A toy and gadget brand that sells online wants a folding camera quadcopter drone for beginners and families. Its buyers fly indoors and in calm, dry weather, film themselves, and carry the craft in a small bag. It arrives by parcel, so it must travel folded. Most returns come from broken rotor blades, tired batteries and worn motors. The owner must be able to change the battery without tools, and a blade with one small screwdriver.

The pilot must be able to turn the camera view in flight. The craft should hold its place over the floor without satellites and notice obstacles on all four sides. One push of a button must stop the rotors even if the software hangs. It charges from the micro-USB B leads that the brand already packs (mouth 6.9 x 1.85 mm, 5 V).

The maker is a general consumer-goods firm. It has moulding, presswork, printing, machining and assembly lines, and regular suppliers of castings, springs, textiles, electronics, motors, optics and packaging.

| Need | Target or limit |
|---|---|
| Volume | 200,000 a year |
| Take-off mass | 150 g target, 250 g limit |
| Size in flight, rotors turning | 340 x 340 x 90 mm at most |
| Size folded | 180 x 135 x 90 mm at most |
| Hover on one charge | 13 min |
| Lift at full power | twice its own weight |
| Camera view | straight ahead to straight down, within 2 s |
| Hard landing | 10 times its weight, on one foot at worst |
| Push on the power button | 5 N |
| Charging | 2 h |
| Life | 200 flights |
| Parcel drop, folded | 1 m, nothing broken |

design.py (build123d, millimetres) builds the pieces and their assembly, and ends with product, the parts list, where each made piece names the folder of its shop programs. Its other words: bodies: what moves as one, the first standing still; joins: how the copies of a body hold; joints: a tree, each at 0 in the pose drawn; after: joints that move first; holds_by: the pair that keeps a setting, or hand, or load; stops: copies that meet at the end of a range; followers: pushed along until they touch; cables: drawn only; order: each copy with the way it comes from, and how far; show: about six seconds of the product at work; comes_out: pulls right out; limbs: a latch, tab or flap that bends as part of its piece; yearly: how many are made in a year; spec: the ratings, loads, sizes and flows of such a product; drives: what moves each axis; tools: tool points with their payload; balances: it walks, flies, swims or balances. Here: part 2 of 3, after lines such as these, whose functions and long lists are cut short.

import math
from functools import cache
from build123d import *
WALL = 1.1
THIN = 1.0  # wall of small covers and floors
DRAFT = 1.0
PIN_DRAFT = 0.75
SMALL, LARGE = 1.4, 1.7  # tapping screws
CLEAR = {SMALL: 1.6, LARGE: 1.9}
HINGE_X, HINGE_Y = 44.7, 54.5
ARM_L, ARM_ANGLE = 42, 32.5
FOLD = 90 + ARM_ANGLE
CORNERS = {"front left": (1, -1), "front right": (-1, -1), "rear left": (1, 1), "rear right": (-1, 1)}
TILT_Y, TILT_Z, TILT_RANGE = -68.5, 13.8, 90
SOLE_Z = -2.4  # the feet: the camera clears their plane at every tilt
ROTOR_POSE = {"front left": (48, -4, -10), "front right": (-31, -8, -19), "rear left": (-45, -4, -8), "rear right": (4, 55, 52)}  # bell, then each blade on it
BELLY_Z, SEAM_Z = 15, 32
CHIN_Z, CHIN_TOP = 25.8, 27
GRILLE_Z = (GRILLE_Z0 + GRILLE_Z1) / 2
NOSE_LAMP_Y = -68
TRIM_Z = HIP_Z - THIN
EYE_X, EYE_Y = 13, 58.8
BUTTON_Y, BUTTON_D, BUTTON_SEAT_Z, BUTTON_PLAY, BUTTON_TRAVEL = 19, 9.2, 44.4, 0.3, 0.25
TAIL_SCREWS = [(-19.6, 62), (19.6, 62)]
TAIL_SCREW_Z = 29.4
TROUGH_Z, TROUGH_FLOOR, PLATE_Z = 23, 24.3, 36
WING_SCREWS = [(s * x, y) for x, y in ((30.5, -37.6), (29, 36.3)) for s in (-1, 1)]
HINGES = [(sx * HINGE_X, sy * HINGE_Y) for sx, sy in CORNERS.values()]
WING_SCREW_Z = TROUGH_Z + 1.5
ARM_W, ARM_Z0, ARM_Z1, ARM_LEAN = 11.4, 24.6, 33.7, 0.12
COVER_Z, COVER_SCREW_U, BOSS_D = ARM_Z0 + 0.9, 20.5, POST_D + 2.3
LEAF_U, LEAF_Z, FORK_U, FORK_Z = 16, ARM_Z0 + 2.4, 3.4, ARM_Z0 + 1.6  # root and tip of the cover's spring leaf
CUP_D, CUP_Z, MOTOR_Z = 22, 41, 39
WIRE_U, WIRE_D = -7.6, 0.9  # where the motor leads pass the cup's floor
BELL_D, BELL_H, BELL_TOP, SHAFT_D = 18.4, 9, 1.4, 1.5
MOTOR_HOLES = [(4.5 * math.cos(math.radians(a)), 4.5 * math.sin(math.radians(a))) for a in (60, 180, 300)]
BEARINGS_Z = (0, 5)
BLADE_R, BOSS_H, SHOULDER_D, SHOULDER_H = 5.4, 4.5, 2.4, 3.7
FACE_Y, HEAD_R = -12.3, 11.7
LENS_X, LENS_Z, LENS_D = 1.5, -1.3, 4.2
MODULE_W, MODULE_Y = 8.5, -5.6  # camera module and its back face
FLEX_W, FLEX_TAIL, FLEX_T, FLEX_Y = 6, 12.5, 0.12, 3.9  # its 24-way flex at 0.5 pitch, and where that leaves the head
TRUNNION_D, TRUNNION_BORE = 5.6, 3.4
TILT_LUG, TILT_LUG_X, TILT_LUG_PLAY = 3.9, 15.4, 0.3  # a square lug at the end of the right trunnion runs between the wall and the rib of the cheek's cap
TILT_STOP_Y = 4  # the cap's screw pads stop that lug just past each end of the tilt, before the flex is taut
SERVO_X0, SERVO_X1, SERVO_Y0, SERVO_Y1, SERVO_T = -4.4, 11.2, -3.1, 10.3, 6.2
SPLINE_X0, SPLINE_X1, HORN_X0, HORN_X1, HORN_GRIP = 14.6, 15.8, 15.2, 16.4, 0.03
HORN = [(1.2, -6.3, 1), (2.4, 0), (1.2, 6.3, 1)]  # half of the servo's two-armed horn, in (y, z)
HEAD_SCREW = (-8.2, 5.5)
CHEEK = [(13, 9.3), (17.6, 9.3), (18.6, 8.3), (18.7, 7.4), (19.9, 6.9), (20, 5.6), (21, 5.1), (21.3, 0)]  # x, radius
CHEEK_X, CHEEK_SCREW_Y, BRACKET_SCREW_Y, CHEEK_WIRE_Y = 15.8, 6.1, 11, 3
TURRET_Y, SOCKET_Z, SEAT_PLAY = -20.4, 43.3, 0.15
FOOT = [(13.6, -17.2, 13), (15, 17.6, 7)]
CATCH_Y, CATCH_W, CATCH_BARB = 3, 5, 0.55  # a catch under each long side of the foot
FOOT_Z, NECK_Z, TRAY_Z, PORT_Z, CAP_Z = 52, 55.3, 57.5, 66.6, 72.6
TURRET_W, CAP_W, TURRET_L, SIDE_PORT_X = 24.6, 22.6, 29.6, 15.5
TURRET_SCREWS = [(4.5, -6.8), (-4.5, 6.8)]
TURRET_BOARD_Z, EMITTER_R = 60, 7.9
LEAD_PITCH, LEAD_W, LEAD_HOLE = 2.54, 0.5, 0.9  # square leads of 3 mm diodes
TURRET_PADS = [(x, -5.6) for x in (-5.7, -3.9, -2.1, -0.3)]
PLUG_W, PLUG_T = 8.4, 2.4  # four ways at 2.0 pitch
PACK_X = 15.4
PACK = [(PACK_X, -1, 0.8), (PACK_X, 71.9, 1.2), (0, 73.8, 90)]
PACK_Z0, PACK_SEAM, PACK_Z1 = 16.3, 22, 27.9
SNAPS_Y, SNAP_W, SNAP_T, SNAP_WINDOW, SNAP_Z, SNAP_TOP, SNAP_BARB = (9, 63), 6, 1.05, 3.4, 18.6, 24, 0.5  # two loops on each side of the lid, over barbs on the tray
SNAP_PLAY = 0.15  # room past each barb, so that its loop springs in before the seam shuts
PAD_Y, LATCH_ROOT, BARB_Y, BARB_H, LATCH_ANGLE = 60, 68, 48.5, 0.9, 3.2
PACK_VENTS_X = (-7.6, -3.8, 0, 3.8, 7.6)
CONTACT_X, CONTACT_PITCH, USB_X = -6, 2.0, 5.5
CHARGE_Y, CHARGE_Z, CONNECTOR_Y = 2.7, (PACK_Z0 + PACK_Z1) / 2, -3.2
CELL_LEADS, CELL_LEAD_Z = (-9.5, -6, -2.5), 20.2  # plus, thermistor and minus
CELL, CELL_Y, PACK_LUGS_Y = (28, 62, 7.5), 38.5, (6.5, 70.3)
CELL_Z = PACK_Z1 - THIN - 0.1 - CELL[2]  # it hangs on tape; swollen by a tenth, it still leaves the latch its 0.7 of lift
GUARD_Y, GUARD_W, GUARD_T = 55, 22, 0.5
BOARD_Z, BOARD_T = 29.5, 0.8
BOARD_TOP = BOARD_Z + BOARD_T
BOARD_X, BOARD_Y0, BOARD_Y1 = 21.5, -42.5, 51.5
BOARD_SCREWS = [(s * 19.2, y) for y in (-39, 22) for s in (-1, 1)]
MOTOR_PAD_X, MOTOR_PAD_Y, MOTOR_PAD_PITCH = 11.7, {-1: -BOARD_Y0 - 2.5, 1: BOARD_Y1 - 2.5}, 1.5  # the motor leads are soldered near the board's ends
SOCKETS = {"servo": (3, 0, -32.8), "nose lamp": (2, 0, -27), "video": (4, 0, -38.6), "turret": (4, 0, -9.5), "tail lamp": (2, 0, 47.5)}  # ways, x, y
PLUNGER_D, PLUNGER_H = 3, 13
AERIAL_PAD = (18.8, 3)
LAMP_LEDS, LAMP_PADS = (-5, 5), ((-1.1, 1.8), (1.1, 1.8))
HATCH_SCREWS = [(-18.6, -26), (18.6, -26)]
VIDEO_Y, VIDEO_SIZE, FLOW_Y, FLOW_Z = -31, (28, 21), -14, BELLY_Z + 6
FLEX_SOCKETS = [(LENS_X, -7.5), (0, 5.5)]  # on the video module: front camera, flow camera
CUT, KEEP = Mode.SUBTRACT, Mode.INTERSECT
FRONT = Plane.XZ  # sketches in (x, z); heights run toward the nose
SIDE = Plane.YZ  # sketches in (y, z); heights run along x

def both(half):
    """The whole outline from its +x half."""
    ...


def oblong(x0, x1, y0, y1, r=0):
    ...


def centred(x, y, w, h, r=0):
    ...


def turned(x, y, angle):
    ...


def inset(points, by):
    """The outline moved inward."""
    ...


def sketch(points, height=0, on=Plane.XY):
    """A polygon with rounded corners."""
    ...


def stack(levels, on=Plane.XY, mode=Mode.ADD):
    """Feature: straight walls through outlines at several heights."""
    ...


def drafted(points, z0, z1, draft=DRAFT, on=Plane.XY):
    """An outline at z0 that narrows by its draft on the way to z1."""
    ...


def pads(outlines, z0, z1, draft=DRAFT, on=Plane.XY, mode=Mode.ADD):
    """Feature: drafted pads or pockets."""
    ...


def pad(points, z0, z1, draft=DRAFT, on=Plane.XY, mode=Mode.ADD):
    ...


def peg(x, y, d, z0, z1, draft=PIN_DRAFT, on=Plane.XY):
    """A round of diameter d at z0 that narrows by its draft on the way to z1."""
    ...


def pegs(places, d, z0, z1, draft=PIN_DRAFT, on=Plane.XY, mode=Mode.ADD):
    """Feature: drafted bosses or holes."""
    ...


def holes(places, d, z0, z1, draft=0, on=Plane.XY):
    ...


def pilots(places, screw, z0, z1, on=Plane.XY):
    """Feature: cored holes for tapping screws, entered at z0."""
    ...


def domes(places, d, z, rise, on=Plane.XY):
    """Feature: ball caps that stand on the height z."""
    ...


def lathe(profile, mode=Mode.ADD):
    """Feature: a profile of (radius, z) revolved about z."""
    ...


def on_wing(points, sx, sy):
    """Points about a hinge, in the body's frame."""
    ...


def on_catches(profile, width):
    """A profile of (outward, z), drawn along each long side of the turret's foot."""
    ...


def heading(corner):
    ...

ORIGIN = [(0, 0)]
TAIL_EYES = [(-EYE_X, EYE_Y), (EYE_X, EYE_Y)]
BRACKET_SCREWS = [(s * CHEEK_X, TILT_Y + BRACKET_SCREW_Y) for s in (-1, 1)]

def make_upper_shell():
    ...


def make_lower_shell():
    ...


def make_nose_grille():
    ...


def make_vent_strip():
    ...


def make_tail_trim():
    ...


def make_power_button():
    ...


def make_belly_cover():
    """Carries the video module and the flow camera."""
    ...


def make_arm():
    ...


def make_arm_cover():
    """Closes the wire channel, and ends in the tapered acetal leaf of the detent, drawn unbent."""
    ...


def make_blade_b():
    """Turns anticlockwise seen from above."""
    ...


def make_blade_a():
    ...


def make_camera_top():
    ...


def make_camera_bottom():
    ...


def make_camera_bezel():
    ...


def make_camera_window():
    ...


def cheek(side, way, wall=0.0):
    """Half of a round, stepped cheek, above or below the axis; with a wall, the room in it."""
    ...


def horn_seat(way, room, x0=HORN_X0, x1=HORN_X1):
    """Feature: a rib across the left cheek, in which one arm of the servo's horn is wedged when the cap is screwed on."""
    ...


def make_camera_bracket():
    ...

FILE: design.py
@cache
def make_cheek_cap():
    rib = TILT_LUG_X + TILT_LUG_PLAY
    with BuildPart() as cap:
        add(cheek(1, -1))
        add(cheek(1, -1, THIN), mode=CUT)
        add([drafted(oblong(CHEEK_X - 2.5, CHEEK_X + 2.5, s * TILT_STOP_Y, s * CHEEK[0][1]), -10, 0, PIN_DRAFT) & peg(0, 0, 17.6, CHEEK_X - 2.2, CHEEK_X + 2.1, 0, SIDE) for s in (-1, 1)])
        horn_seat(-1, cheek(1, -1, THIN / 2), rib, rib + THIN)
        pilots([(CHEEK_X, s * CHEEK_SCREW_Y) for s in (-1, 1)], SMALL, 0, -4.6)
        holes(ORIGIN, TRUNNION_D + 0.2, 12, 14.6, 0, SIDE)
    return cap.part


# ---------------------------------------------------------------- obstacle turret

@cache
def foot_skin(wall=0.0):
    with BuildPart() as skin:
        plan = inset(both(FOOT), wall)
        stack([(plan, SOCKET_Z - bool(wall)), (inset(plan, 0.01), 46.2), (inset(plan, 1.1), FOOT_Z - 0.4 - wall), (inset(plan, 1.5), FOOT_Z - wall)])
        pad(inset(both([(10.2, -13.8, 9.8), (10.6, 14, 4.5)]), wall), FOOT_Z - 1.5, NECK_Z - wall, 5)
        pad(inset(centred(0, 0, 17, 22, 4), wall), NECK_Z - 1.5, TRAY_Z - wall, 2)
    return skin.part


@cache
def make_turret_foot():
    with BuildPart() as foot:
        add(foot_skin())
        add(foot_skin(THIN), mode=CUT)
        hook = SOCKET_Z - WALL + SEAT_PLAY  # led in at 30 degrees, and drawn out over 45
        add(on_catches([(-THIN, SOCKET_Z), (0, SOCKET_Z), (0, hook), (CATCH_BARB, hook - CATCH_BARB), (CATCH_BARB, hook - 0.8), (-0.5, hook - 2.7), (0.05 - THIN, hook - 2.7)], CATCH_W))
        add(drafted(centred(0, 0, 40, 0.3), SOCKET_Z, FOOT_Z, 0) - foot_skin(0.08), mode=CUT)  # the line down each side
        pad(centred(0, 0, PLUG_W + 2.2, PLUG_T + 2.2), SOCKET_Z + 1, TRAY_Z - 0.5, -PIN_DRAFT)  # the plug's sleeve
        pad(centred(0, 0, PLUG_W + 0.1, PLUG_T + 0.1), SOCKET_Z + 0.9, TRAY_Z + 0.1, -PIN_DRAFT, mode=CUT)
        holes(TURRET_SCREWS, CLEAR[LARGE], TRAY_Z - THIN, TRAY_Z)
    return foot.part


def turret_skin(way, wall=0.0):
    """The cap (way 1) or the tray (way -1) of the sensor head; with a wall, the room in it."""
    end, w, lean = (CAP_Z, CAP_W / 2, 0.4) if way > 0 else (TRAY_Z, TURRET_W / 2, 0.3)
    section = [(-w, PORT_Z - way * 3), (-w, PORT_Z), (lean - w, end, 3.2), (w - lean, end, 3.2), (w, PORT_Z), (w, PORT_Z - way * 3)]
    with BuildPart() as skin:
        pad(inset(section, wall), -16, 16, 0, FRONT)
        pad(centred(0, 0, 40, TURRET_L - 2 * wall), PORT_Z, end + way, 2, mode=KEEP)
    return skin.part


PORTS = [(FRONT, TURRET_L / 2 + 1), (SIDE, SIDE_PORT_X)]


def turret_half(way):
    with BuildPart() as half:
        add(turret_skin(way))
        if way > 0:
            pad(centred(0, 0, TURRET_W, TURRET_L), PORT_Z, PORT_Z + 1.3, 2)  # the ledge along the seam
        panel = both([(10, PORT_Z - way), (9.8, PORT_Z + way * (4.9 if way > 0 else 6.4), 2)])
        add(drafted(panel, -16, 16, 0, FRONT) & drafted(centred(0, 0, 40, TURRET_L + 0.6), PORT_Z, PORT_Z + way * 8, 2))
        stack([(centred(0, 0, TURRET_W + 3, 17, 1.5), PORT_Z), (centred(0, 0, TURRET_W + 2.6, 14, 1.3), PORT_Z + way * 2.4), (centred(0, 0, CAP_W - 1, 11, 1), PORT_Z + way * 3.8)])
        for on, reach in PORTS:
            pegs([(0, PORT_Z)], 5.2, -reach, reach, 0, on)
        pad(centred(0, 0, 40, 40), PORT_Z, PORT_Z - way * 5, 0, mode=CUT)
        add(turret_skin(way, WALL), mode=CUT)
        for on, reach in PORTS:
            holes([(0, PORT_Z)], 3.2, -reach, reach, 0, on)
    return half.part


@cache
def make_turret_tray():
    with BuildPart() as tray:
        add(turret_half(-1))
        pegs(TURRET_SCREWS, 4, TRAY_Z + 0.5, TURRET_BOARD_Z)
        holes(TURRET_SCREWS, CLEAR[LARGE], TRAY_Z, TURRET_BOARD_Z)
        pads([oblong(-6.5, 4.2, -4.4, 1.3, 1), oblong(-6.5, 1.5, -6.6, 1.3, 1)], TRAY_Z, TRAY_Z + WALL, 0, mode=CUT)
    return tray.part


SLEEVE = centred(0, 0, 8.9, 7.9, 2)


@cache
def make_turret_cap():
    z = TURRET_BOARD_Z + BOARD_T
    with BuildPart() as cap:
        add(turret_half(1))
        pegs(ORIGIN, 6, CAP_Z, CAP_Z + 0.3, 20)
        # a sleeve down to the board screens the receiver from the diodes; seats for the side diodes' flanges
        pad(SLEEVE, z, CAP_Z - 0.5, -PIN_DRAFT)
        pad(centred(0, 0, 7, 6, 1), z, CAP_Z - WALL, PIN_DRAFT, mode=CUT)
        for s in (-1, 1):
            holes([(0, PORT_Z)], 4, s * 9, s * 10.5, 0, SIDE)
        holes(ORIGIN, 4.8, CAP_Z - WALL, CAP_Z + 0.3)
        pegs(TURRET_SCREWS, 3.4, z, CAP_Z - 0.5, -PIN_DRAFT)
        pilots(TURRET_SCREWS, LARGE, z, z + 7)
    return cap.part


# ---------------------------------------------------------------- battery case

def pack_half(way):
    end = PACK_Z1 if way > 0 else PACK_Z0
    with BuildPart() as half:
        pad(both(PACK), PACK_SEAM, end)
        pad(both([(16.2, 70.3), (16.2, 72.1, 0.8), (0, 74, 90)]), PACK_SEAM, PACK_Z1 + 0.05 if way > 0 else BELLY_Z)  # the end that closes the tail
        pad(inset(both(PACK), WALL), PACK_SEAM, end - way * THIN, mode=CUT)
        pads([centred(s * 13.7, y, 1.9, 1.1) for s in (-1, 1) for y in (CHARGE_Y - 0.6, CHARGE_Y + BOARD_T + 0.6)], end - way * 0.5, end - way * 2.8, 0)  # the board's slots
    return half.part


def on_snaps(out0, out1, width):
    """An oblong at each of the four snaps, measured outward from the pack's side."""
    return [oblong(s * (PACK_X + out0), s * (PACK_X + out1), y - width / 2, y + width / 2) for s in (-1, 1) for y in SNAPS_Y]


def thumb_pad(grow):
    return centred(0, PAD_Y, 25 + 2 * grow, 14 + 2 * grow, 6.5 + grow)


@cache
def make_battery_tray():
    floor = PACK_Z0 + THIN
    with BuildPart() as tray:
        add(pack_half(-1))
        with BuildSketch(Plane.XY.offset(PACK_Z0)):  # the slot that frees thumb pad and latch
            add(sketch(thumb_pad(0.9)))
            add(sketch(oblong(-6, 6, BARB_Y - 3.9, PAD_Y)))
            add(sketch(thumb_pad(0)), mode=CUT)
            add(sketch(oblong(-5.1, 5.1, BARB_Y - 3, LATCH_ROOT + 1)), mode=CUT)
        extrude(amount=THIN, mode=CUT)
        pad(thumb_pad(-0.1), PACK_Z0, PACK_Z0 - 0.5, 20)
        pads([centred(0, PAD_Y + dy, 23 - 0.28 * dy * dy, 1) for dy in (-5.4, -3.6, -1.8, 0, 1.8, 3.6, 5.4)], PACK_Z0 - 0.5, PACK_Z0 - 0.9, 20)
        pad([(BARB_Y - 3, PACK_Z0), (BARB_Y - 0.6, PACK_Z0 - BARB_H), (BARB_Y, PACK_Z0 - BARB_H), (BARB_Y, PACK_Z0)], -5.1, 5.1, 0, SIDE)
        pad([(BARB_Y - 3, floor - 0.45), (BARB_Y, floor), (BARB_Y - 3, floor)], -5.1, 5.1, 0, SIDE, CUT)  # the tip turns no edge to the cell
        pad([(PACK[0][1], PACK_Z0), (PACK[0][1] + 1.05, PACK_Z0), (PACK[0][1], PACK_Z0 + 0.6)], -PACK_X, PACK_X, 0, SIDE, CUT)  # rides onto the bay's floor
        pads(on_snaps(-0.5, SNAP_BARB, SNAP_WINDOW - 0.3), PACK_SEAM, SNAP_Z + SNAP_PLAY, PIN_DRAFT)
        vents = [centred(x, y, 1, 6.5) for x in PACK_VENTS_X for y in (9, 18.5, 28, 37.5)] + [centred(x, y, 1, 4) for x in (-11.8, 11.8) for y in range(10, 47, 7)]
        pads(vents, PACK_Z0, floor, 0, mode=CUT)
        # four lugs that locate the lid
        pads([centred(s * 13.7, y, 2.2, 1.3) for s in (-1, 1) for y in PACK_LUGS_Y], floor - 0.5, PACK_SEAM, PIN_DRAFT)
        pads([centred(s * 13.45, y, 1.5, 1.15) for s in (-1, 1) for y in PACK_LUGS_Y], PACK_SEAM, PACK_SEAM + 1.2)
    return tray.part


CONTACT_NOTCH = oblong(CONTACT_X - 3.85, CONTACT_X + 3.85, -3, CHARGE_Y + 0.1)
CONTACT_Z = PACK_SEAM + 0.1


@cache
def make_battery_lid():
    with BuildPart() as lid:
        add(pack_half(1))
        tip = SNAP_Z - 1.7
        root = both([(SNAP_W / 2 + 2.5, -0.5), (SNAP_W / 2, SNAP_T)])  # ramped at both ends, it guides the pack in the bay
        pads([[(s * (PACK_X + out), y + along) for along, out in root] for s in (-1, 1) for y in SNAPS_Y], PACK_SEAM, SNAP_TOP, 3)
        pads(on_snaps(0, SNAP_T, SNAP_W), PACK_SEAM, tip, 0.6)
        pads(on_snaps(-0.1, 2, SNAP_WINDOW), PACK_SEAM, SNAP_Z, PIN_DRAFT, mode=CUT)
        pads(on_snaps(0, 2, SNAP_WINDOW), PACK_SEAM, SNAP_TOP, 0, mode=CUT)
        for s in (-1, 1):  # each loop's ramp rides over its barb
            pad([(s * PACK_X, tip), (s * (PACK_X + SNAP_BARB + 0.05), tip), (s * PACK_X, tip + 1)], -SNAPS_Y[1] - SNAP_W, 0, 0, FRONT, CUT)
        pad(oblong(-7, 7, 13, 44, 0.5), PACK_Z1, PACK_Z1 - 0.1, 10, mode=CUT)  # seat of the label
        pad(CONTACT_NOTCH, PACK_Z1, PACK_SEAM, -DRAFT, mode=CUT)
        pad(centred(USB_X, CHARGE_Y - 1.3, 7.8, 2.8, 0.5), PACK_Z1 - WALL, PACK_Z1, 0, mode=CUT)  # micro-USB B shell
        holes([(USB_X, CHARGE_Y + 1.9)], 1.2, PACK_Z1 - WALL, PACK_Z1)
    return lid.part


GUARD = centred(0, GUARD_Y, GUARD_W, GUARD_W, 3)


@cache
def make_cell_guard():
    """Stuck on the pouch over the latch, it spreads the thumb's push."""
    with BuildPart() as guard:
        pad(GUARD, 0, GUARD_T, 0)
    return guard.part


# ---------------------------------------------------------------- boards

EMITTER_LEADS = [[turned(EMITTER_R, s * LEAD_PITCH / 2, angle) for s in (-1, 1)] for angle in (0, 90, 180, 270)]
RECEIVER_LEADS = [(k * LEAD_PITCH, 0) for k in (-1, 0, 1)]


@cache
def make_main_board():
    with BuildPart() as board:
        pad(oblong(-BOARD_X, BOARD_X, BOARD_Y0, BOARD_Y1, 2), 0, BOARD_T, 0)
        holes(BOARD_SCREWS, CLEAR[SMALL], 0, BOARD_T)
    return board.part


@cache
def make_lamp_board():
    with BuildPart() as board:
        pad(centred(0, 0, 2 * EYE_X + 5, 7, 1), 0, BOARD_T, 0)
        holes([(-EYE_X, 0), (EYE_X, 0)], CLEAR[SMALL], 0, BOARD_T)
    return board.part


@cache
def make_turret_board():
    with BuildPart() as board:
        pad(centred(0, 0, 19.6, 25, 1.5), 0, BOARD_T, 0)
        holes(TURRET_SCREWS, CLEAR[LARGE], 0, BOARD_T)
        holes([*sum(EMITTER_LEADS, []), *RECEIVER_LEADS], LEAD_HOLE, 0, BOARD_T)
    return board.part


CHARGE_BOARD = centred(0, 0, 28, 9.5, 0.5)


@cache
def make_charge_board():
    with BuildPart() as board:
        pad(CHARGE_BOARD, 0, BOARD_T, 0)
    return board.part


# ---------------------------------------------------------------- bought units

def cross_recess(z, size, depth):
    pads([centred(0, 0, size, size / 4), centred(0, 0, size / 4, size)], z, z - depth, 8, mode=CUT)


@cache
def make_tapping_screw(d, length):
    r, high = {SMALL: (1.35, 1.15), LARGE: (1.6, 1.4)}[d]
    with BuildPart() as screw:
        lathe([(0, -length), (0.15, -length), (d / 2, 0.8 * d - length), (d / 2, 0), (r, 0), (r, high, high / 2), (0, high)])
        cross_recess(high, 1.1 * r, 0.6 * high)
    return screw.part


@cache
def make_motor_screw():
    with BuildPart() as screw:
        lathe([(0, -2.5), (0.55, -2.5), (0.7, -2.3), (0.7, 0), (1.25, 0), (1.25, 0.8, 0.3), (0, 0.8)])
        cross_recess(0.8, 1.4, 0.5)
    return screw.part


@cache
def make_blade_screw():
    r, top = SHOULDER_D / 2, SHOULDER_H + 0.9
    with BuildPart() as screw:
        lathe([(0, -BELL_TOP), (0.55, -BELL_TOP), (0.7, 0.2 - BELL_TOP), (0.7, 0), (r, 0), (r, SHOULDER_H), (2.2, SHOULDER_H), (2.2, top, 0.25), (0, top)])
        cross_recess(top, 2.2, 0.8)
    return screw.part


@cache
def make_motor_base():
    with BuildPart() as base:
        lathe([(2, 0), (8.2, 0), (8.2, 1.6), (2.6, 1.6), (2.6, 7), (2, 7), (2, 5), (1.6, 5), (1.6, 2), (2, 2)])
        holes(MOTOR_HOLES, 1.4, 0, 1.6)
        pad(centred(WIRE_U, 0, 3, 3.8, 0.8), 0, 1.6, 0, mode=CUT)
    return base.part


@cache
def make_motor_stator():
    with BuildPart() as stator:
        with BuildSketch(Plane.XY.offset(3.2)):
            Circle(7.5)
            Circle(6.9, mode=CUT)
            with PolarLocations(7.2, 9, 20):
                Rectangle(2, 1, mode=CUT)
            with PolarLocations(5.1, 9):
                Rectangle(4, 1)
            Circle(3.4)
            Circle(2.6, mode=CUT)
        extrude(amount=3)
    return stator.part


@cache
def make_motor_winding():
    with BuildPart() as winding:
        for k in range(9):
            on = Plane(origin=(0, 0, 4.7), x_dir=(*turned(0, 1, 40 * k), 0), z_dir=(*turned(1, 0, 40 * k), 0))
            stack([(centred(0, 0, 2.1, 4.2, 0.6), 3.6), (centred(0, 0, 3.7, 4.9, 1.2), 6.6)], on)
            pad(centred(0, 0, 1, 3), 3.5, 6.7, 0, on, CUT)
        lathe([(3.3, 2.3), (4.4, 2.3), (4.4, 2.9), (3.3, 2.9)])
    return winding.part


@cache
def make_motor_bearing():
    with BuildPart() as bearing:  # 681X, 1.5 x 4 x 2
        bore = SHAFT_D / 2 + 0.015
        lathe([(bore, 0), (1.05, 0), (1.05, 0.15), (1.7, 0.15), (1.7, 0), (2, 0), (2, 2), (1.7, 2), (1.7, 1.85), (1.05, 1.85), (1.05, 2), (bore, 2)])
    return bearing.part


@cache
def make_motor_bell():
    r, s, under = BELL_D / 2, SHAFT_D / 2, BELL_H - BELL_TOP
    with BuildPart() as bell:
        lathe([(0, -0.8), (s, -0.8), (s, -0.35), (0.55, -0.35), (0.55, -0.05), (s, -0.05), (s, 7.05), (1.05, 7.05), (1.05, under), (r - 0.5, under), (r - 0.5, 2.6),
               (r, 2.6), (r, under - 0.15), (r - 0.12, under), (r, under + 0.15), (r, BELL_H, 0.5), (1.4, BELL_H), (1.2, BELL_H - 0.2), (s, BELL_H - 0.2), (s, BELL_H), (0, BELL_H)])
        with BuildSketch(Plane.XY.offset(under)) as windows:
            Circle(r - 1.5)
            Rectangle(BELL_D, 3.8, mode=CUT)
            Rectangle(2.2, BELL_D, mode=CUT)
            fillet(windows.vertices(), 0.9)
        extrude(amount=BELL_TOP, mode=CUT)
        holes([(-BLADE_R, 0), (BLADE_R, 0)], 1.4, under, BELL_H)
    return bell.part


@cache
def make_motor_magnets():
    r = BELL_D / 2 - 0.5
    with BuildPart() as magnets:
        lathe([(r - 1, 3), (r, 3), (r, 6.6), (r - 1, 6.6)])
        with PolarLocations(r - 1, 12):
            Box(1.4, 0.6, 20, mode=CUT)
    return magnets.part


@cache
def make_motor_clip():
    with BuildPart() as clip:
        lathe([(0.55, -0.33), (1.4, -0.33), (1.4, -0.06), (0.55, -0.06)])
        pad(oblong(0, 2, -0.4, 0.4), -1, 0, 0, mode=CUT)
    return clip.part


@cache
def make_servo_case():
    with BuildPart() as case:
        pad(oblong(SERVO_Y0, SERVO_Y1, -SERVO_T / 2, SERVO_T / 2, 1), SERVO_X0, SERVO_X1, 0, SIDE)
        holes(ORIGIN, 3.06, SERVO_X1 - 3.05, SERVO_X1, 0, SIDE)
    return case.part


SPLINE = [turned(1.48 - 0.2 * (k % 2), 0, 12 * k) for k in range(30)]  # 15 teeth


@cache
def make_servo_output():
    with BuildPart() as shaft:
        pegs(ORIGIN, 3, SERVO_X1 - 3, SPLINE_X0, 0, SIDE)
        pad(SPLINE, SPLINE_X0, SPLINE_X1, 0, SIDE)
        holes(ORIGIN, SMALL, SPLINE_X1, SPLINE_X1 - 3, 0, SIDE)
    return shaft.part


@cache
def make_servo_horn():
    with BuildPart() as horn:
        pad(both(HORN), HORN_X0, HORN_X1, 0, SIDE)
        pegs(ORIGIN, 4.3, SPLINE_X0, HORN_X0, 0, SIDE)
        pad(SPLINE, SPLINE_X0, SPLINE_X1, 0, SIDE, CUT)
        holes(ORIGIN, CLEAR[SMALL], SPLINE_X1, HORN_X1, 0, SIDE)
    return horn.part


@cache
def make_camera_module():
    """Looks along +z from its back face."""
    with BuildPart() as module:
        pad(centred(0, 0, MODULE_W, MODULE_W, 0.4), 0, 3, 0)
        pegs(ORIGIN, 6.5, 3, 5.2, 0)
        pegs(ORIGIN, LENS_D, 5.2, 6.6, 0)
        domes(ORIGIN, 3.4, 6.6, 0.8)
    return module.part


@cache
def make_video_module():
    with BuildPart() as module:
        pads([centred(x, 0, 2.4, VIDEO_SIZE[1] - 2) for x in (-10, 10)], 0, 1.5, 0)  # foam tape
        pad(centred(0, 0, *VIDEO_SIZE, 1), 1.5, 2.3, 0)
        pad(centred(0, -1, 18, 7.5), 2.3, 4, 0)
        pad(centred(12, -5, 2.6, 6), 2.3, 4.3, 0)
        pads([centred(x, y, 16, 4) for x, y in FLEX_SOCKETS], 2.3, 3.5, 0)  # 24 ways at 0.5 pitch, with a flip lock
        pads([centred(x, y + math.copysign(1.9, y), FLEX_TAIL + 0.1, 0.4) for x, y in FLEX_SOCKETS], 2.7, 3.1, 0, mode=CUT)
    return module.part


@cache
def make_emitter():
    """A 3 mm infrared diode that looks along +x, its leads bent down into the board."""
    with BuildPart() as diode:
        at = [(0, PORT_Z)]
        pegs(at, 3.8, 9.4, 10.4, 0, SIDE)
        pegs(at, 3, 10.4, 13.2, 0, SIDE)
        domes(at, 3, 13.2, 1.45, SIDE)
        for _, y in EMITTER_LEADS[0]:
            pad(centred(EMITTER_R, y, LEAD_W, LEAD_W), TURRET_BOARD_Z - 0.6, PORT_Z, 0)
            pad(oblong(EMITTER_R - LEAD_W / 2, 9.5, y - LEAD_W / 2, y + LEAD_W / 2), PORT_Z - LEAD_W / 2, PORT_Z + LEAD_W / 2, 0)
    return diode.part


@cache
def make_receiver():
    with BuildPart() as receiver:
        pad(centred(0, 0, 6.4, 5.4, 1), CAP_Z - 3.5, CAP_Z - WALL - 0.1, 0)
        pegs(ORIGIN, 4.6, CAP_Z - 2, CAP_Z + 0.2, 0)
        domes(ORIGIN, 4.6, CAP_Z + 0.2, 2.2)
        pads([centred(x, y, LEAD_W, LEAD_W) for x, y in RECEIVER_LEADS], TURRET_BOARD_Z - 0.6, CAP_Z - 3, 0)
    return receiver.part


PLUG_PINS = [(x, 0) for x in (-3, -1, 1, 3)]


@cache
def make_turret_plug():
    with BuildPart() as plug:
        pad(centred(0, 0, PLUG_W, PLUG_T), SOCKET_Z + 0.1, SOCKET_Z + 5, 0)
        pegs(PLUG_PINS, 0.5, SOCKET_Z - 3, SOCKET_Z + 1, 0)
    return plug.part


@cache
def make_turret_socket():
    with BuildPart() as socket:
        pad(centred(0, 0, PLUG_W, PLUG_T), SOCKET_Z - 4.3, SOCKET_Z, 0)
        holes(PLUG_PINS, 0.52, SOCKET_Z - 3.4, SOCKET_Z)
    return socket.part

@cache
def make_socket(ways):
    with BuildPart() as socket:  # JST SH, 1.0 pitch, upright
        pad(centred(0, 0, ways + 2, 2.9), 0, 4.25, 0)
        pads([centred(0, 0, ways + 0.8, 1.7), centred(ways / 2, 0.9, 0.5, 0.6)], 1, 4.25, 0, mode=CUT)
    return socket.part


@cache
def make_plug(ways):
    with BuildPart() as plug:
        pads([centred(0, 0, ways + 0.82, 1.72), centred(ways / 2, 0.85, 0.4, 0.5)], 1.1, 4.25, 0)
        pad(centred(0, 0, ways + 2, 2.8), 4.25, 5.4, 0)
    return plug.part


@cache
def make_switch_body():
    with BuildPart() as body:
        pad(centred(0, 0, 6, 6), 0, 3.5, 0)
        pads([centred(0, y, 9, 0.7) for y in (-2.25, 2.25)], 0, 0.3, 0)
        holes(ORIGIN, 3.6, 2.7 - BUTTON_TRAVEL, 3.5)
    return body.part


@cache
def make_switch_plunger():
    with BuildPart() as plunger:
        lathe([(0, 2.7), (1.75, 2.7), (1.75, 4.3), (PLUNGER_D / 2, PLUNGER_H - 3.5), (PLUNGER_D / 2, PLUNGER_H, 0.2), (0, PLUNGER_H)])
    return plunger.part


BLADES_X = [CONTACT_X + k * CONTACT_PITCH for k in (-1, 0, 1)]


@cache
def make_battery_connector():
    with BuildPart() as connector:  # three blades at 2.0 pitch
        pad(oblong(CONTACT_X - 4.5, CONTACT_X + 4.5, CONNECTOR_Y - 2, CONNECTOR_Y + 2), CONTACT_Z, BOARD_Z, 0)
        for x in BLADES_X:
            pad([(-1.3, CONTACT_Z + 2), (1.3, CONTACT_Z + 2), (1.8, CONTACT_Z + 2.5), (1.8, PACK_Z1 - 0.4), (-1.3, PACK_Z1 - 0.4)], x - 0.4, x + 0.4, 0, SIDE)
    return connector.part


@cache
def make_contact_block():
    with BuildPart() as block:
        pad(oblong(CONTACT_X - 3.75, CONTACT_X + 3.75, -0.9, CHARGE_Y), CONTACT_Z, PACK_Z1, 0)
        slot = both([(0.8, -1), (0.41, 0), (0.41, 2.1)])  # with a funnel
        pads([[(x + u, y) for u, y in slot] for x in BLADES_X], CONTACT_Z + 1.3, PACK_Z1, 0, mode=CUT)
    return block.part


@cache
def make_usb_socket():
    """Micro-USB B, mouth 6.9 x 1.85, looking up."""
    y = CHARGE_Y - 1.25
    with BuildPart() as socket:
        pad(centred(USB_X, y, 7.5, 2.5, 0.5), PACK_Z1 - 5.4, PACK_Z1, 0)
        mouth = [(-3.45, -0.92), (3.45, -0.92), (3.45, 0.2), (2.7, 0.93), (-2.7, 0.93), (-3.45, 0.2)]
        pad([(USB_X + a, y + b) for a, b in mouth], PACK_Z1 - 3.6, PACK_Z1, 0, mode=CUT)
        pad(centred(USB_X, y - 0.3, 5, 0.6), PACK_Z1 - 3.7, PACK_Z1 - 0.8, 0)
    return socket.part


@cache
def make_cell():
    top = CELL_Z + CELL[2]
    with BuildPart() as cell:
        pad(oblong(-CELL[0] / 2, CELL[0] / 2, CELL_Z, top, 2), -CELL_Y - CELL[1] / 2, -CELL_Y + CELL[1] / 2, 0, FRONT)
        pad(centred(0, CELL_Y, 20, 50), top, PACK_Z1 - THIN, 0)  # tape
    return cell.part


# ---------------------------------------------------------------- where the pieces stand

CRAFT = Pos(0, 0, -SOLE_Z) * Rot(0, 0, 180)


def arm_at(corner):
    sx, sy = CORNERS[corner]
    return CRAFT * Location((sx * HINGE_X, sy * HINGE_Y, 0), (0, 0, heading(corner)))


def motor_at(corner):
    return arm_at(corner) * Pos(ARM_L, 0, MOTOR_Z)


def rotor_at(corner):
    return motor_at(corner) * Rot(0, 0, ROTOR_POSE[corner][0] - heading(corner))


def pivot_at(corner, k):
    return rotor_at(corner) * Rot(0, 0, 180 * k) * Pos(BLADE_R, 0, BELL_H)


def blade_at(corner, k):
    return pivot_at(corner, k) * Pos(0, 0, 0.05) * Rot(0, 0, ROTOR_POSE[corner][1 + k])


def from_below(x, y, z):
    return Location((x, y, z), (180, 0, 0))


def looking_ahead(x, y, z):
    return Location((x, y, z), (90, 0, 0))


HANDS = {"A": ("front left", "rear right"), "B": ("front right", "rear left")}
CAMERA, TURRET = CRAFT * Pos(0, TILT_Y, TILT_Z), CRAFT * Pos(0, TURRET_Y, 0)
TAIL_LAMP_Z = TRIM_Z - WALL - BOARD_T


def sockets_at(ways):
    return [CRAFT * Pos(x, y, BOARD_TOP) for n, x, y in SOCKETS.values() if n == ways]


if __name__ == "__main__":
    shortest, short, medium, long = (make_tapping_screw(*size) for size in ((SMALL, 4), (SMALL, 5), (LARGE, 6), (LARGE, 10)))
    assembly = Compound(children=[
        CRAFT * make_lower_shell(),  # Lower shell-1
        CRAFT * make_upper_shell(),  # Upper shell-1
        CRAFT * make_nose_grille(),  # Nose grille-1
        CRAFT * make_vent_strip(),  # Vent strip-1
        CRAFT * make_tail_trim(),  # Tail trim-1
        CRAFT * Pos(0, BUTTON_Y, 0) * make_power_button(),  # Power button-1
        CRAFT * make_belly_cover(),  # Belly cover-1
        *[CRAFT * from_below(x, y, WING_SCREW_Z) * long for x, y in HINGES],  # Hinge screw
        *[CRAFT * from_below(x, y, WING_SCREW_Z) * medium for x, y in WING_SCREWS],  # Shell screw
        *[CRAFT * from_below(x, y, TAIL_SCREW_Z) * medium for x, y in TAIL_SCREWS],  # Shell screw
        *[CRAFT * Pos(x, y, CHIN_TOP) * medium for x, y in BRACKET_SCREWS],  # Bracket screw
        *[CRAFT * from_below(x, y, BELLY_Z - WALL) * short for x, y in HATCH_SCREWS],  # Belly screw
        *[arm_at(c) * make_arm() for c in CORNERS],  # Arm
        *[arm_at(c) * make_arm_cover() for c in CORNERS],  # Arm cover
        *[arm_at(c) * from_below(COVER_SCREW_U, 0, LEAF_Z - WALL) * short for c in CORNERS],  # Cover screw
        *[motor_at(c) * make_motor_base() for c in CORNERS],  # Motor base
        *[motor_at(c) * make_motor_stator() for c in CORNERS],  # Motor stator
        *[motor_at(c) * make_motor_winding() for c in CORNERS],  # Motor winding
        *[motor_at(c) * Pos(0, 0, z) * make_motor_bearing() for c in CORNERS for z in BEARINGS_Z],  # Motor bearing
        *[rotor_at(c) * make_motor_bell() for c in CORNERS],  # Motor bell
        *[rotor_at(c) * make_motor_magnets() for c in CORNERS],  # Motor magnets
        *[rotor_at(c) * make_motor_clip() for c in CORNERS],  # Motor clip
        *[motor_at(c) * from_below(x, y, -WALL) * make_motor_screw() for c in CORNERS for x, y in MOTOR_HOLES],  # Motor screw
        *[blade_at(c, k) * make_blade_a() for c in HANDS["A"] for k in (0, 1)],  # Blade A
        *[blade_at(c, k) * make_blade_b() for c in HANDS["B"] for k in (0, 1)],  # Blade B
        *[pivot_at(c, k) * make_blade_screw() for c in CORNERS for k in (0, 1)],  # Blade screw
        CAMERA * make_camera_bracket(),  # Camera bracket-1
        *[CAMERA * Rot(0, 0, a) * make_cheek_cap() for a in (0, 180)],  # Cheek cap
        *[CAMERA * Pos(x, -CHEEK_SCREW_Y, THIN) * short for x in (CHEEK_X, -CHEEK_X)],  # Cheek screw
        CAMERA * make_camera_top(),  # Camera top-1
        CAMERA * make_camera_bottom(),  # Camera bottom-1
        CAMERA * from_below(*HEAD_SCREW, -THIN) * short,  # Camera screw-1
        CAMERA * make_camera_bezel(),  # Camera bezel-1
        CAMERA * make_camera_window(),  # Camera window-1
        CAMERA * make_servo_case(),  # Tilt servo-1
        CAMERA * make_servo_output(),  # Tilt servo output-1
        CAMERA * make_servo_horn(),  # Servo horn-1
        CAMERA * Location((HORN_X1, 0, 0), (0, 90, 0)) * make_motor_screw(),  # Horn screw-1
        CAMERA * looking_ahead(LENS_X, MODULE_Y, LENS_Z) * make_camera_module(),  # Front camera-1
        CRAFT * from_below(0, FLOW_Y, FLOW_Z) * make_camera_module(),  # Flow camera-1
        CRAFT * Pos(0, VIDEO_Y, BELLY_Z) * make_video_module(),  # Video module-1
        CRAFT * Pos(0, 0, BOARD_Z) * make_main_board(),  # Main board-1
        *[CRAFT * Pos(x, y, BOARD_TOP) * short for x, y in BOARD_SCREWS],  # Board screw
        CRAFT * Pos(0, BUTTON_Y, BOARD_TOP) * make_switch_body(),  # Power switch-1
        CRAFT * Pos(0, BUTTON_Y, BOARD_TOP) * make_switch_plunger(),  # Power switch plunger-1
        CRAFT * make_battery_connector(),  # Battery connector-1
        *[at * make_socket(2) for at in sockets_at(2)],  # Lamp socket
        *[at * make_plug(2) for at in sockets_at(2)],  # Lamp plug
        *[at * make_socket(3) for at in sockets_at(3)],  # Servo socket
        *[at * make_plug(3) for at in sockets_at(3)],  # Servo plug
        *[at * make_socket(4) for at in sockets_at(4)],  # Serial socket
        *[at * make_plug(4) for at in sockets_at(4)],  # Serial plug
        CRAFT * looking_ahead(0, NOSE_LAMP_Y + BOARD_T, GRILLE_Z) * make_lamp_board(),  # Lamp board-1
        CRAFT * Pos(0, EYE_Y, TAIL_LAMP_Z) * make_lamp_board(),  # Lamp board-2
        *[CRAFT * Location((x, NOSE_LAMP_Y + BOARD_T, GRILLE_Z), (-90, 0, 0)) * shortest for x in (-EYE_X, EYE_X)],  # Lamp screw
        *[CRAFT * from_below(x, y, TAIL_LAMP_Z) * shortest for x, y in TAIL_EYES],  # Lamp screw
        TURRET * make_turret_foot(),  # Turret foot-1
        TURRET * make_turret_tray(),  # Turret tray-1
        TURRET * make_turret_cap(),  # Turret cap-1
        TURRET * Pos(0, 0, TURRET_BOARD_Z) * make_turret_board(),  # Turret board-1
        *[TURRET * Rot(0, 0, a) * make_emitter() for a in (0, 90, 180, 270)],  # Infrared emitter
        TURRET * make_receiver(),  # Infrared receiver-1
        TURRET * make_turret_plug(),  # Turret plug-1
        TURRET * make_turret_socket(),  # Turret socket-1
        *[TURRET * from_below(x, y, TRAY_Z - THIN) * long for x, y in TURRET_SCREWS],  # Turret screw
        CRAFT * make_battery_tray(),  # Battery tray-1
        CRAFT * make_battery_lid(),  # Battery lid-1
        CRAFT * make_cell(),  # Cell-1
        CRAFT * Pos(0, 0, CELL_Z - GUARD_T) * make_cell_guard(),  # Cell guard-1
        CRAFT * Plane((0, CHARGE_Y, CHARGE_Z), x_dir=(-1, 0, 0), z_dir=(0, 1, 0)).location * make_charge_board(),  # Charge board-1
        CRAFT * make_contact_block(),  # Battery contacts-1
        CRAFT * make_usb_socket(),  # Charging socket-1
    ])


# ---------------------------------------------------------------- the product

def made(name, finish="#323336 plastic", material="ABS"):
    return {name: {"folder": name.lower().replace(" ", "_"), "material": material, "finish": finish}}


def bought(name, sold_as, material, finish, grams, **more):
    return {name: {"bought": sold_as, "material": material, "finish": finish, "grams": grams, **more}}


def thread(male, d, pitch, x, y, z0, z1):
    return {"male": male, "d": d, "pitch": pitch, "from": [x, y, z0], "to": [x, y, z1]}


def copies(name, *numbers):
    return [f"{name}-{n}" for n in numbers]


def put(names, way=None, travel=30):
    return {"put": [names] if isinstance(names, str) else names, **({"from": way, "travel": travel} if way else {})}


def group(name, *steps):
    return {"group": name, "steps": list(steps)}


def point(location):
    return [round(v, 3) for v in location.position]


def cable(d, colour, *runs, start=None, end=None):
    """Runs are (body, points in the craft's frame); the cable leaves each point toward the mean of its two chords."""
    bodies, at = zip(*[(body, (CRAFT * Pos(*p)).position) for body, points in runs for p in points])
    chords = [(b - a).normalized() for a, b in zip(at, at[1:])]
    ways = [Vector(start or chords[0]), *[(a + b).normalized() for a, b in zip(chords, chords[1:])], Vector(end or chords[-1])]
    return {"d": d, "finish": f"{colour} plastic", "through": [[b, [round(v, 2) for v in p], [round(v, 3) for v in w]] for b, p, w in zip(bodies, at, ways)]}


UP, DOWN, AHEAD, ASTERN, RIGHT = [0, 0, 1], [0, 0, -1], [0, 1, 0], [0, -1, 0], [1, 0, 0]
GREY = "#7b8187 paint"
PAIR, SERIAL = ("red", "black"), ("black", "red", "white", "yellow")
MOTOR = "brushless outrunner motor 1503, 2750 KV, 3.7 V 3.5 A, shaft 1.5, two blade holes"
SERVO = "micro servo 2 g, 3.7 V 0.2 A, plastic gears 200:1 with overload clutch, potentiometer, 0.015 N m, with horn and screw"
SWITCH = "tactile switch 6 x 6 x 13, surface mount, 1.6 N"
THRUST, LANDING = 1.0, 17  # N of each rotor at full power on a full cell; N of a landing at 10 g
BLADE_SWING = 130  # each way from straight out, where a blade meets the other's boss


def stator_of(n):
    return [f"Motor base-{n}", f"Motor stator-{n}", f"Motor winding-{n}", *copies("Motor bearing", 2 * n - 1, 2 * n)]


def rotor_of(n):
    return [f"Motor bell-{n}", f"Motor magnets-{n}", f"Motor clip-{n}"]


def blade_of(corner, k):
    hand = "A" if corner in HANDS["A"] else "B"
    return f"Blade {hand}-{2 * HANDS[hand].index(corner) + k + 1}"


def motor_lead(corner, k):
    """Down from the winding, along the arm, past the hinge boss, through a bow that the fold winds onto the boss, and down onto the main board."""
    sx, sy = CORNERS[corner]
    z, v, u = LEAF_Z + 0.9 + 0.95 * k, -1.1 + 1.1 * k, ARM_L + WIRE_U
    arm = [(u + 1.2, v, MOTOR_Z + 2.4), (u, v, MOTOR_Z - 1), (u, v, 33.5), (u - 3.5, v / 2 - 1.5, z + 0.6), (COVER_SCREW_U + 2, -3.5, z), (12, -3.7, z), (0, -3.85, z)]
    bow = [(u, v, z) for u, v in ((-5, -3.6), (-8.5, -1.5), (-10.5, 3), (-13, 6.3), (-16.3, 5), (-17.3, 0.5))]
    out, level, end_y = (k - 1) * MOTOR_PAD_PITCH, BOARD_TOP + 1, MOTOR_PAD_Y[sy]
    inside = [(25.3, 47, z + 0.8), (21.5 + out / 3, end_y + 6 + out / 2, z + 2.6), (16 - out / 3, end_y + 9.5 + out, level + k / 3),
              (MOTOR_PAD_X - out, end_y + 6, level), (MOTOR_PAD_X - out, end_y + 2.5, level + 1.4), (MOTOR_PAD_X - out, end_y, BOARD_TOP)]
    return cable(WIRE_D, ("red", "black", "white")[k], (f"{corner} arm", on_wing(arm, sx, sy)), ("frame", on_wing(bow, sx, sy) + [(sx * x, sy * y, z) for x, y, z in inside]), start=DOWN, end=DOWN)


def detent(corner, n):
    """The leaf of an arm's cover, which bends up about its root."""
    return {"name": f"{corner} detent", "of": f"Arm cover-{n}", "box": [[-2, -ARM_W / 2, TROUGH_Z], [LEAF_U, ARM_W / 2, LEAF_Z + 0.1]],
            "at": point(arm_at(corner) * Pos(LEAF_U, 0, (ARM_Z0 + LEAF_Z) / 2)), "axis": point(Rot(0, 0, heading(corner)) * Pos(0, -1, 0)), "range": [0, 4]}


def blades_to(angle, corners=CORNERS):
    """Both blades of each rotor swung from straight out toward each other."""
    return {f"{c} blade {k + 1}": (-1) ** k * angle - ROTOR_POSE[c][1 + k] for c in corners for k in (0, 1)}


def harness(colours, starts, ends, *runs, start, end, d=0.5):
    """Thin cores side by side, each from its own pin to its own pin."""
    cores = []
    for k, colour in enumerate(colours):
        aside = Vector(1, 1, 1) * (0.8 * d * (k - (len(colours) - 1) / 2))
        way = [(body, [Vector(p) + aside for p in points]) for body, points in runs]
        cores.append(cable(d, colour, (runs[0][0], [starts[k]]), *way, (runs[-1][0], [ends[k]]), start=start, end=end))
    return cores


def plug_pins(name):
    ways, x, y = SOCKETS[name]
    return [(x + k - (ways - 1) / 2, y, BOARD_TOP + 5.4) for k in range(ways)]


def on_camera(*points):
    return [(x, TILT_Y + y, TILT_Z + z) for x, y, z in points]


NUMBERED = list(enumerate(CORNERS, 1))
FOLD_AXIS = {c: [0, 0, -sx * sy] for c, (sx, sy) in CORNERS.items()}
CELL_END = CELL_Y - CELL[1] / 2
PARKED = {f"{c} rotor": 1080 + sx * sy * (heading(c) + 90 - ROTOR_POSE[c][0]) % 360 for c, (sx, sy) in CORNERS.items()}  # the blade screws stand across the arm
SHOW = [
    {"move": {"button": BUTTON_TRAVEL, **blades_to(0)}, "seconds": 0.4},
    {"move": {"button": 0, "camera tilt": TILT_RANGE, **{name: 630 for name in PARKED}}, "seconds": 1.3, "steady": True},
    {"move": {"camera tilt": 0, **PARKED}, "seconds": 1.3, "steady": True},
    {"move": blades_to(90), "seconds": 0.8},
    {"move": {f"{c} fold": FOLD for c in CORNERS}, "seconds": 1.2},
    {"move": {f"{c} fold": 0 for c in CORNERS}, "seconds": 1.2},
]

product = {
    "name": "S99 folding camera quadcopter",
    "yearly": 200000,
    "balances": True,
    "pieces": {
        **made("Lower shell"), **made("Upper shell", GREY), **made("Nose grille"), **made("Vent strip"), **made("Tail trim"),
        **made("Power button", GREY), **made("Belly cover"), **made("Arm"), **made("Arm cover", material="acetal (POM)"),
        **made("Blade A", "#3b3d41 plastic", "PA6"), **made("Blade B", "#3b3d41 plastic", "PA6"),
        **made("Camera bracket"), **made("Cheek cap"), **made("Camera top"), **made("Camera bottom"),
        **made("Camera bezel", "#d5d7db paint"), **made("Camera window", "#17181b plastic", "acrylic"),
        **made("Turret foot"), **made("Turret tray"), **made("Turret cap"), **made("Battery tray"), **made("Battery lid"), **made("Cell guard", "black plastic", "PC"),
        **made("Main board", "green", "FR4"), **made("Lamp board", "black", "FR4"), **made("Turret board", "black", "FR4"), **made("Charge board", "green", "FR4"),
        **{f"{name} screw": {"bought": f"TAPPING {LARGE}x6"} for name in ("Shell", "Bracket")},
        **{f"{name} screw": {"bought": f"TAPPING {SMALL}x5", "finish": "blackened steel"} for name in ("Belly", "Cover", "Cheek", "Camera", "Board")},
        "Lamp screw": {"bought": f"TAPPING {SMALL}x4", "finish": "blackened steel"},
        **{f"{name} screw": {"bought": f"TAPPING {LARGE}x10"} for name in ("Hinge", "Turret")},
        **bought("Motor screw", "pan head screw M1.4 x 2.5, cross recess, with locking patch", "steel", "blackened steel", 0.05, threads=[thread(True, 1.4, 0.3, 0, 0, 0, -2.5)]),
        **bought("Blade screw", "propeller shoulder screw M1.4, shoulder 2.4 x 3.7, cross recess, with locking patch", "steel", "blackened steel", 0.24, threads=[thread(True, 1.4, 0.3, 0, 0, 0, -BELL_TOP)]),
        **bought("Motor base", MOTOR, "aluminium", "black anodised", 0.95, threads=[thread(False, 1.4, 0.3, x, y, 0, 1.6) for x, y in MOTOR_HOLES]),
        **bought("Motor stator", MOTOR, "silicon steel", "blackened steel", 1.5),
        **bought("Motor winding", MOTOR, "copper", "copper", 1.1),
        **bought("Motor bearing", MOTOR, "bearing steel", "stainless steel", 0.1),
        **bought("Motor bell", MOTOR, "steel and aluminium", "nickel", 2.1, threads=[thread(False, 1.4, 0.3, x, 0, BELL_H, BELL_H - BELL_TOP) for x in (-BLADE_R, BLADE_R)]),
        **bought("Motor magnets", MOTOR, "neodymium", "nickel", 1.2),
        **bought("Motor clip", MOTOR, "spring steel", "blackened steel", 0.01),
        **bought("Tilt servo", SERVO, "acetal", "black plastic", 1.9), **bought("Tilt servo output", SERVO, "acetal", "white plastic", 0.1),
        **bought("Servo horn", SERVO, "acetal", "white plastic", 0.07), **bought("Horn screw", SERVO, "steel", "blackened steel", 0.05),
        **bought("Front camera", "camera module 1080p, 8.5 x 8.5, fixed focus, 2.8 V, with 24-way flex", "plastic and glass", "black plastic", 0.5),
        **bought("Flow camera", "optical-flow camera module VGA, 8.5 x 8.5, 2.8 V, with 24-way flex", "plastic and glass", "black plastic", 0.5),
        **bought("Video module", "Wi-Fi video module 2.4 GHz for two cameras, 3.7 V 0.35 A, on foam tape", "FR4", "blue plastic", 2.5),
        **bought("Power switch", SWITCH, "pa6", "black plastic", 0.25), **bought("Power switch plunger", SWITCH, "pom", "grey plastic", 0.11),
        **bought("Battery connector", "battery blade connector, 3 ways, 2.0 pitch, blades 0.8 thick, 20 A", "brass and PA6", "black plastic", 0.4),
        **bought("Battery contacts", "battery contact block, 3 ways, 2.0 pitch, for blades 0.8 thick, 20 A", "brass and PA6", "black plastic", 0.3),
        **bought("Charging socket", "micro-USB B socket, surface mount, 5 V", "stainless steel", "stainless steel", 0.2),
        **bought("Cell", "lithium polymer pouch cell 752860, 3.7 V, 1300 mAh, 15 C, with 20 A protection board and thermistor (NTC 100k, B 4100)", "lithium polymer", "aluminium", 26.3),
        **bought("Infrared emitter", "infrared LED 3 mm, 940 nm, 1.3 V 0.03 W", "epoxy", "#15151c plastic", 0.1),
        **bought("Infrared receiver", "infrared receiver 38 kHz, 5 mm dome, 3.3 V", "epoxy", "#0c0c10 plastic", 0.3),
        **bought("Turret plug", "pin plug, 4 ways, 2.0 pitch", "PA6", "black plastic", 0.15), **bought("Turret socket", "pin socket, 4 ways, 2.0 pitch", "PA6", "black plastic", 0.15),
        **{k: v for name, n in (("Lamp", 2), ("Servo", 3), ("Serial", 4)) for part in ("socket", "plug")
           for k, v in bought(f"{name} {part}", f"JST SH {part}, {n} ways, 1.0 pitch, 1 A", "PA6", "white plastic", 0.02 * n).items()},
    },
    "bodies": {
        "frame": ["Lower shell-1"],
        **{f"{c} arm": [f"Arm-{n}", f"Arm cover-{n}", f"Cover screw-{n}", *stator_of(n), *copies("Motor screw", 3 * n - 2, 3 * n - 1, 3 * n)] for n, c in NUMBERED},
        **{f"{c} rotor": [*rotor_of(n), *copies("Blade screw", 2 * n - 1, 2 * n)] for n, c in NUMBERED},
        **{f"{c} blade {k + 1}": [blade_of(c, k)] for c in CORNERS for k in (0, 1)},
        "camera": ["Camera bottom-1", "Camera top-1", "Camera screw-1", "Camera bezel-1", "Camera window-1", "Tilt servo-1", "Front camera-1"],
        "battery": ["Battery tray-1", "Battery lid-1", "Cell-1", "Cell guard-1", "Charge board-1", "Battery contacts-1", "Charging socket-1"],
        "button": ["Power button-1", "Power switch plunger-1"],
    },
    "joins": [
        ["Vent strip-1", "Upper shell-1", "glue"], ["Turret socket-1", "Upper shell-1", "glue"], ["Turret plug-1", "Turret foot-1", "glue"], ["Turret foot-1", "Upper shell-1", "snap"],
        ["Video module-1", "Belly cover-1", "glue"], ["Flow camera-1", "Belly cover-1", "glue"],
        ["Camera window-1", "Camera bezel-1", "glue"], ["Camera bezel-1", "Camera bottom-1", "glue"], ["Front camera-1", "Camera bottom-1", "glue"],
        ["Cell-1", "Battery lid-1", "glue"], ["Cell guard-1", "Cell-1", "glue"], ["Battery lid-1", "Battery tray-1", "snap"], ["Power button-1", "Power switch plunger-1", "press"],
        *[[name, "Charge board-1", "solder"] for name in ("Battery contacts-1", "Charging socket-1")],
        *[[name, "Turret board-1", "solder"] for name in (*copies("Infrared emitter", 1, 2, 3, 4), "Infrared receiver-1")],
        *[[name, "Main board-1", "solder"] for name in ("Power switch-1", "Battery connector-1", "Servo socket-1", *copies("Lamp socket", 1, 2), *copies("Serial socket", 1, 2))],
        *[[f"{name} plug-{n + 1}", f"{name} socket-{n + 1}", "press"] for name, count in (("Lamp", 2), ("Servo", 1), ("Serial", 2)) for n in range(count)],  # held by their friction ribs
    ],
    "joints": [
        *[{"name": f"{c} fold", "type": "hinge", "on": "frame", "moves": f"{c} arm", "at": point(arm_at(c) * Pos(0, 0, 29)), "axis": FOLD_AXIS[c], "range": [0, FOLD],
           "holds_by": [f"Arm cover-{n}", "Lower shell-1"], "after": {f"{c} rotor": PARKED[f"{c} rotor"], **blades_to(90, [c])}} for n, c in NUMBERED],  # nothing locks the fold: the hand lays the blades back first
        *[{"name": f"{c} rotor", "type": "hinge", "on": f"{c} arm", "moves": f"{c} rotor", "at": point(motor_at(c) * Pos(0, 0, 4)), "axis": [0, 0, sx * sy]} for c, (sx, sy) in CORNERS.items()],
        *[{"name": f"{c} blade {k + 1}", "type": "hinge", "on": f"{c} rotor", "moves": f"{c} blade {k + 1}", "at": point(pivot_at(c, k) * Pos(0, 0, 2)), "axis": UP,
           "range": [s * BLADE_SWING - ROTOR_POSE[c][1 + k] for s in (-1, 1)], "holds_by": "load"} for c in CORNERS for k in (0, 1)],
        {"name": "camera tilt", "type": "hinge", "on": "frame", "moves": "camera", "at": point(CAMERA), "axis": [-1, 0, 0], "range": [0, TILT_RANGE]},
        {"name": "battery", "type": "slide", "on": "frame", "moves": "battery", "at": point(CRAFT * Pos(0, CELL_Y, PACK_SEAM)), "axis": ASTERN, "range": [0, 76], "comes_out": True,
         "after": {"latch": LATCH_ANGLE}, "holds_by": ["latch", "Lower shell-1"]},
        {"name": "button", "type": "slide", "on": "frame", "moves": "button", "at": point(CRAFT * Pos(0, BUTTON_Y, BUTTON_SEAT_Z)), "axis": DOWN, "range": [0, BUTTON_TRAVEL],
         "holds_by": ["Power switch plunger-1", "Power switch-1"]},
    ],
    "stops": [*[{"joint": f"{c} fold", "at": at, "between": [f"Arm-{n}", "Lower shell-1"]} for n, c in NUMBERED for at in (0, FOLD)],
              {"joint": "battery", "at": 0, "between": ["Battery tray-1", "Lower shell-1"]}],
    "limbs": [
        {"name": "latch", "of": "Battery tray-1", "box": [[-12.9, BARB_Y - 3.4, BELLY_Z], [12.9, LATCH_ROOT - 1, PACK_Z0 + THIN + 0.1]],
         "at": point(CRAFT * Pos(0, LATCH_ROOT - 1, PACK_Z0 + THIN / 2)), "axis": RIGHT, "range": [0, LATCH_ANGLE]},
        *[detent(c, n) for n, c in NUMBERED],
    ],
    "followers": [{"joint": f"{c} detent", "between": [f"{c} detent", "Lower shell-1"], "toward": -1} for n, c in NUMBERED],
    "drives": [
        *[{"joint": f"{c} rotor", "by": [f"Motor stator-{n}", f"Motor bell-{n}"], "rated": 0.008, "peak": 0.012, "speed": 61000} for n, c in NUMBERED],
        {"joint": "camera tilt", "by": ["Tilt servo output-1", "Tilt servo-1"], "rated": 0.008, "peak": 0.015, "speed": 60},
    ],
    "tools": [{"on": "Front camera-1", "at": point(CAMERA * Pos(LENS_X, FACE_Y - THIN, LENS_Z)), "payload_kg": 0}],
    # Rails. VBAT: the cell, 3.7 V, 14.8 A peak, by the blade connector to two P transistors and to the flip-flop that works both, which draws under 1 uA.
    # VMOT: VBAT behind the large transistor, 14 A: the four bridges (3.5 A each, three soldered leads to each motor).
    # VSYS: VBAT behind the small one, 0.8 A: the servo (servo plug), the video module and through it both cameras (serial plug 1, two flexes), and the lamps (lamp plugs).
    # +3V3: a regulator on VSYS, 0.1 A: flight controller, inertial sensor, barometer, radio, turret (serial plug 2). +3V3M: another, 0.03 A: the four motor controllers.
    # VBUS: micro-USB, 5 V, 0.9 A, to the step-down charger in the battery.
    # The motors are sensorless and have no brakes; their controllers start them softly, at 2 mN m until the blades have spread, and cut a motor that stalls.
    # Each push of the power button turns the flip-flop over, with no firmware between: off, it cuts the drives and all else. A battery that is put in finds it off.
    # The radio's own chip pulses a timer. When the pulses cease, at a stop from the handset or a hang, the timer clears the flip-flop past the flight controller.
    "cables": [
        *[motor_lead(c, k) for c in CORNERS for k in range(3)],
        *harness(("brown", "red", "yellow"), on_camera(*[(SERVO_X0, y, 0.6) for y in (1.3, 1.9, 2.5)]), plug_pins("servo"), ("camera", on_camera((-8, 0.9, 0.3), (-11.5, 0.3, 0), (-TILT_LUG_X, 0.3, 0.2))),
                 ("frame", [*on_camera((-16.6, 1.6, 2.6), (-15.6, 3, 7), (-15.6, 3.2, 13.8)), (-14, -59, 34), (-8, -44, 38), (-2.5, -35, 39.3)]), start=RIGHT, end=DOWN),
        cable(FLEX_T, "#b5651d", ("camera", on_camera(*[(LENS_X, y, z) for y, z in ((MODULE_Y - 0.2, LENS_Z - MODULE_W / 2), (-4.8, -6.5), (1.8, -6.5), (FLEX_Y - 0.2, -7.3), (FLEX_Y + 0.3, -8.7), (6.5, -9.4))])),
              ("frame", [(LENS_X, y, BELLY_Z + z) for y, z in ((-49.5, -0.4), (-47, -0.08), (-44.3, -0.07), (-43, 1.3), (-42, 2.7), (VIDEO_Y + FLEX_SOCKETS[0][1] - 1.8, 2.9))]), start=DOWN, end=ASTERN),
        cable(FLEX_T, "#b5651d", ("frame", [(0, FLOW_Y - MODULE_W / 2, FLOW_Z - 0.2), (0, FLOW_Y - 6.3, FLOW_Z - 0.7), (0, FLOW_Y - 7.8, BELLY_Z + 3.4), (0, VIDEO_Y + FLEX_SOCKETS[1][1] + 1.8, BELLY_Z + 2.9)]), start=AHEAD, end=AHEAD),
        *harness(SERIAL, [(12, VIDEO_Y - 6.5 + k, BELLY_Z + 4.3) for k in range(4)], plug_pins("video"), ("frame", [(12, -34, 24), (7, -28, 25.5), (1.5, -33, 26), (0.5, -42.5, 26), (0, -45.5, 31.5), (0, -42.6, 39)]), start=UP, end=DOWN),
        *harness(SERIAL, [(x, TURRET_Y, SOCKET_Z - 4.3) for x, _ in PLUG_PINS], plug_pins("turret"), ("frame", [(-2.5, -21.5, 35.5), (-9, -26, 35), (-14, -21, 35.5), (-11, -12, 38), (-3.5, -9, 39.5)]), start=DOWN, end=DOWN),
        *[cable(0.5, colour, ("frame", [(x, TURRET_Y, SOCKET_Z + 5), (x, TURRET_Y, TRAY_Z - 2), (x, TURRET_Y - 0.5, TRAY_Z + 0.2), ((x + u) / 2, TURRET_Y + v / 2 - 0.5, TRAY_Z + 1), (u, TURRET_Y + v, TURRET_BOARD_Z)]), start=UP, end=UP)
          for colour, (x, _), (u, v) in zip(SERIAL, PLUG_PINS, TURRET_PADS)],
        *harness(PAIR, [(x, NOSE_LAMP_Y + BOARD_T, GRILLE_Z + y) for x, y in LAMP_PADS], plug_pins("nose lamp"), ("frame", [(2, -56, 36), (6, -43, 38), (5, -33, 39), (1.5, -28.5, 39.3)]), start=ASTERN, end=DOWN),
        *harness(PAIR, [(x, EYE_Y + y, TAIL_LAMP_Z) for x, y in LAMP_PADS], plug_pins("tail lamp"), ("frame", [(0, 57, 33.5), (-4, 51, 33.8), (-4.5, 43, 34.5), (-5, 34, 37), (-1.5, 30.5, 39.5), (1.5, 35, 40.5), (0, 44.5, 39.5)]), start=DOWN, end=DOWN),
        cable(0.6, "white", ("frame", [(*AERIAL_PAD, BOARD_TOP), (17, -1, 34), (17, -26, 36)]), start=UP),  # handset aerial, a quarter wave
        cable(0.6, "white", ("frame", [(12, VIDEO_Y + 8, BELLY_Z + 2.3), (13, VIDEO_Y + 12, 21), (10, -8, 24), (-2, -7.5, 24)]), start=UP),  # Wi-Fi aerial, a quarter wave
        *[cable(d, colour, ("battery", [(x, CELL_END, CELL_LEAD_Z), (x, CHARGE_Y + BOARD_T, CELL_LEAD_Z)])) for x, d, colour in zip(CELL_LEADS, (1.4, 0.6, 1.4), ("red", "white", "black"))],
    ],
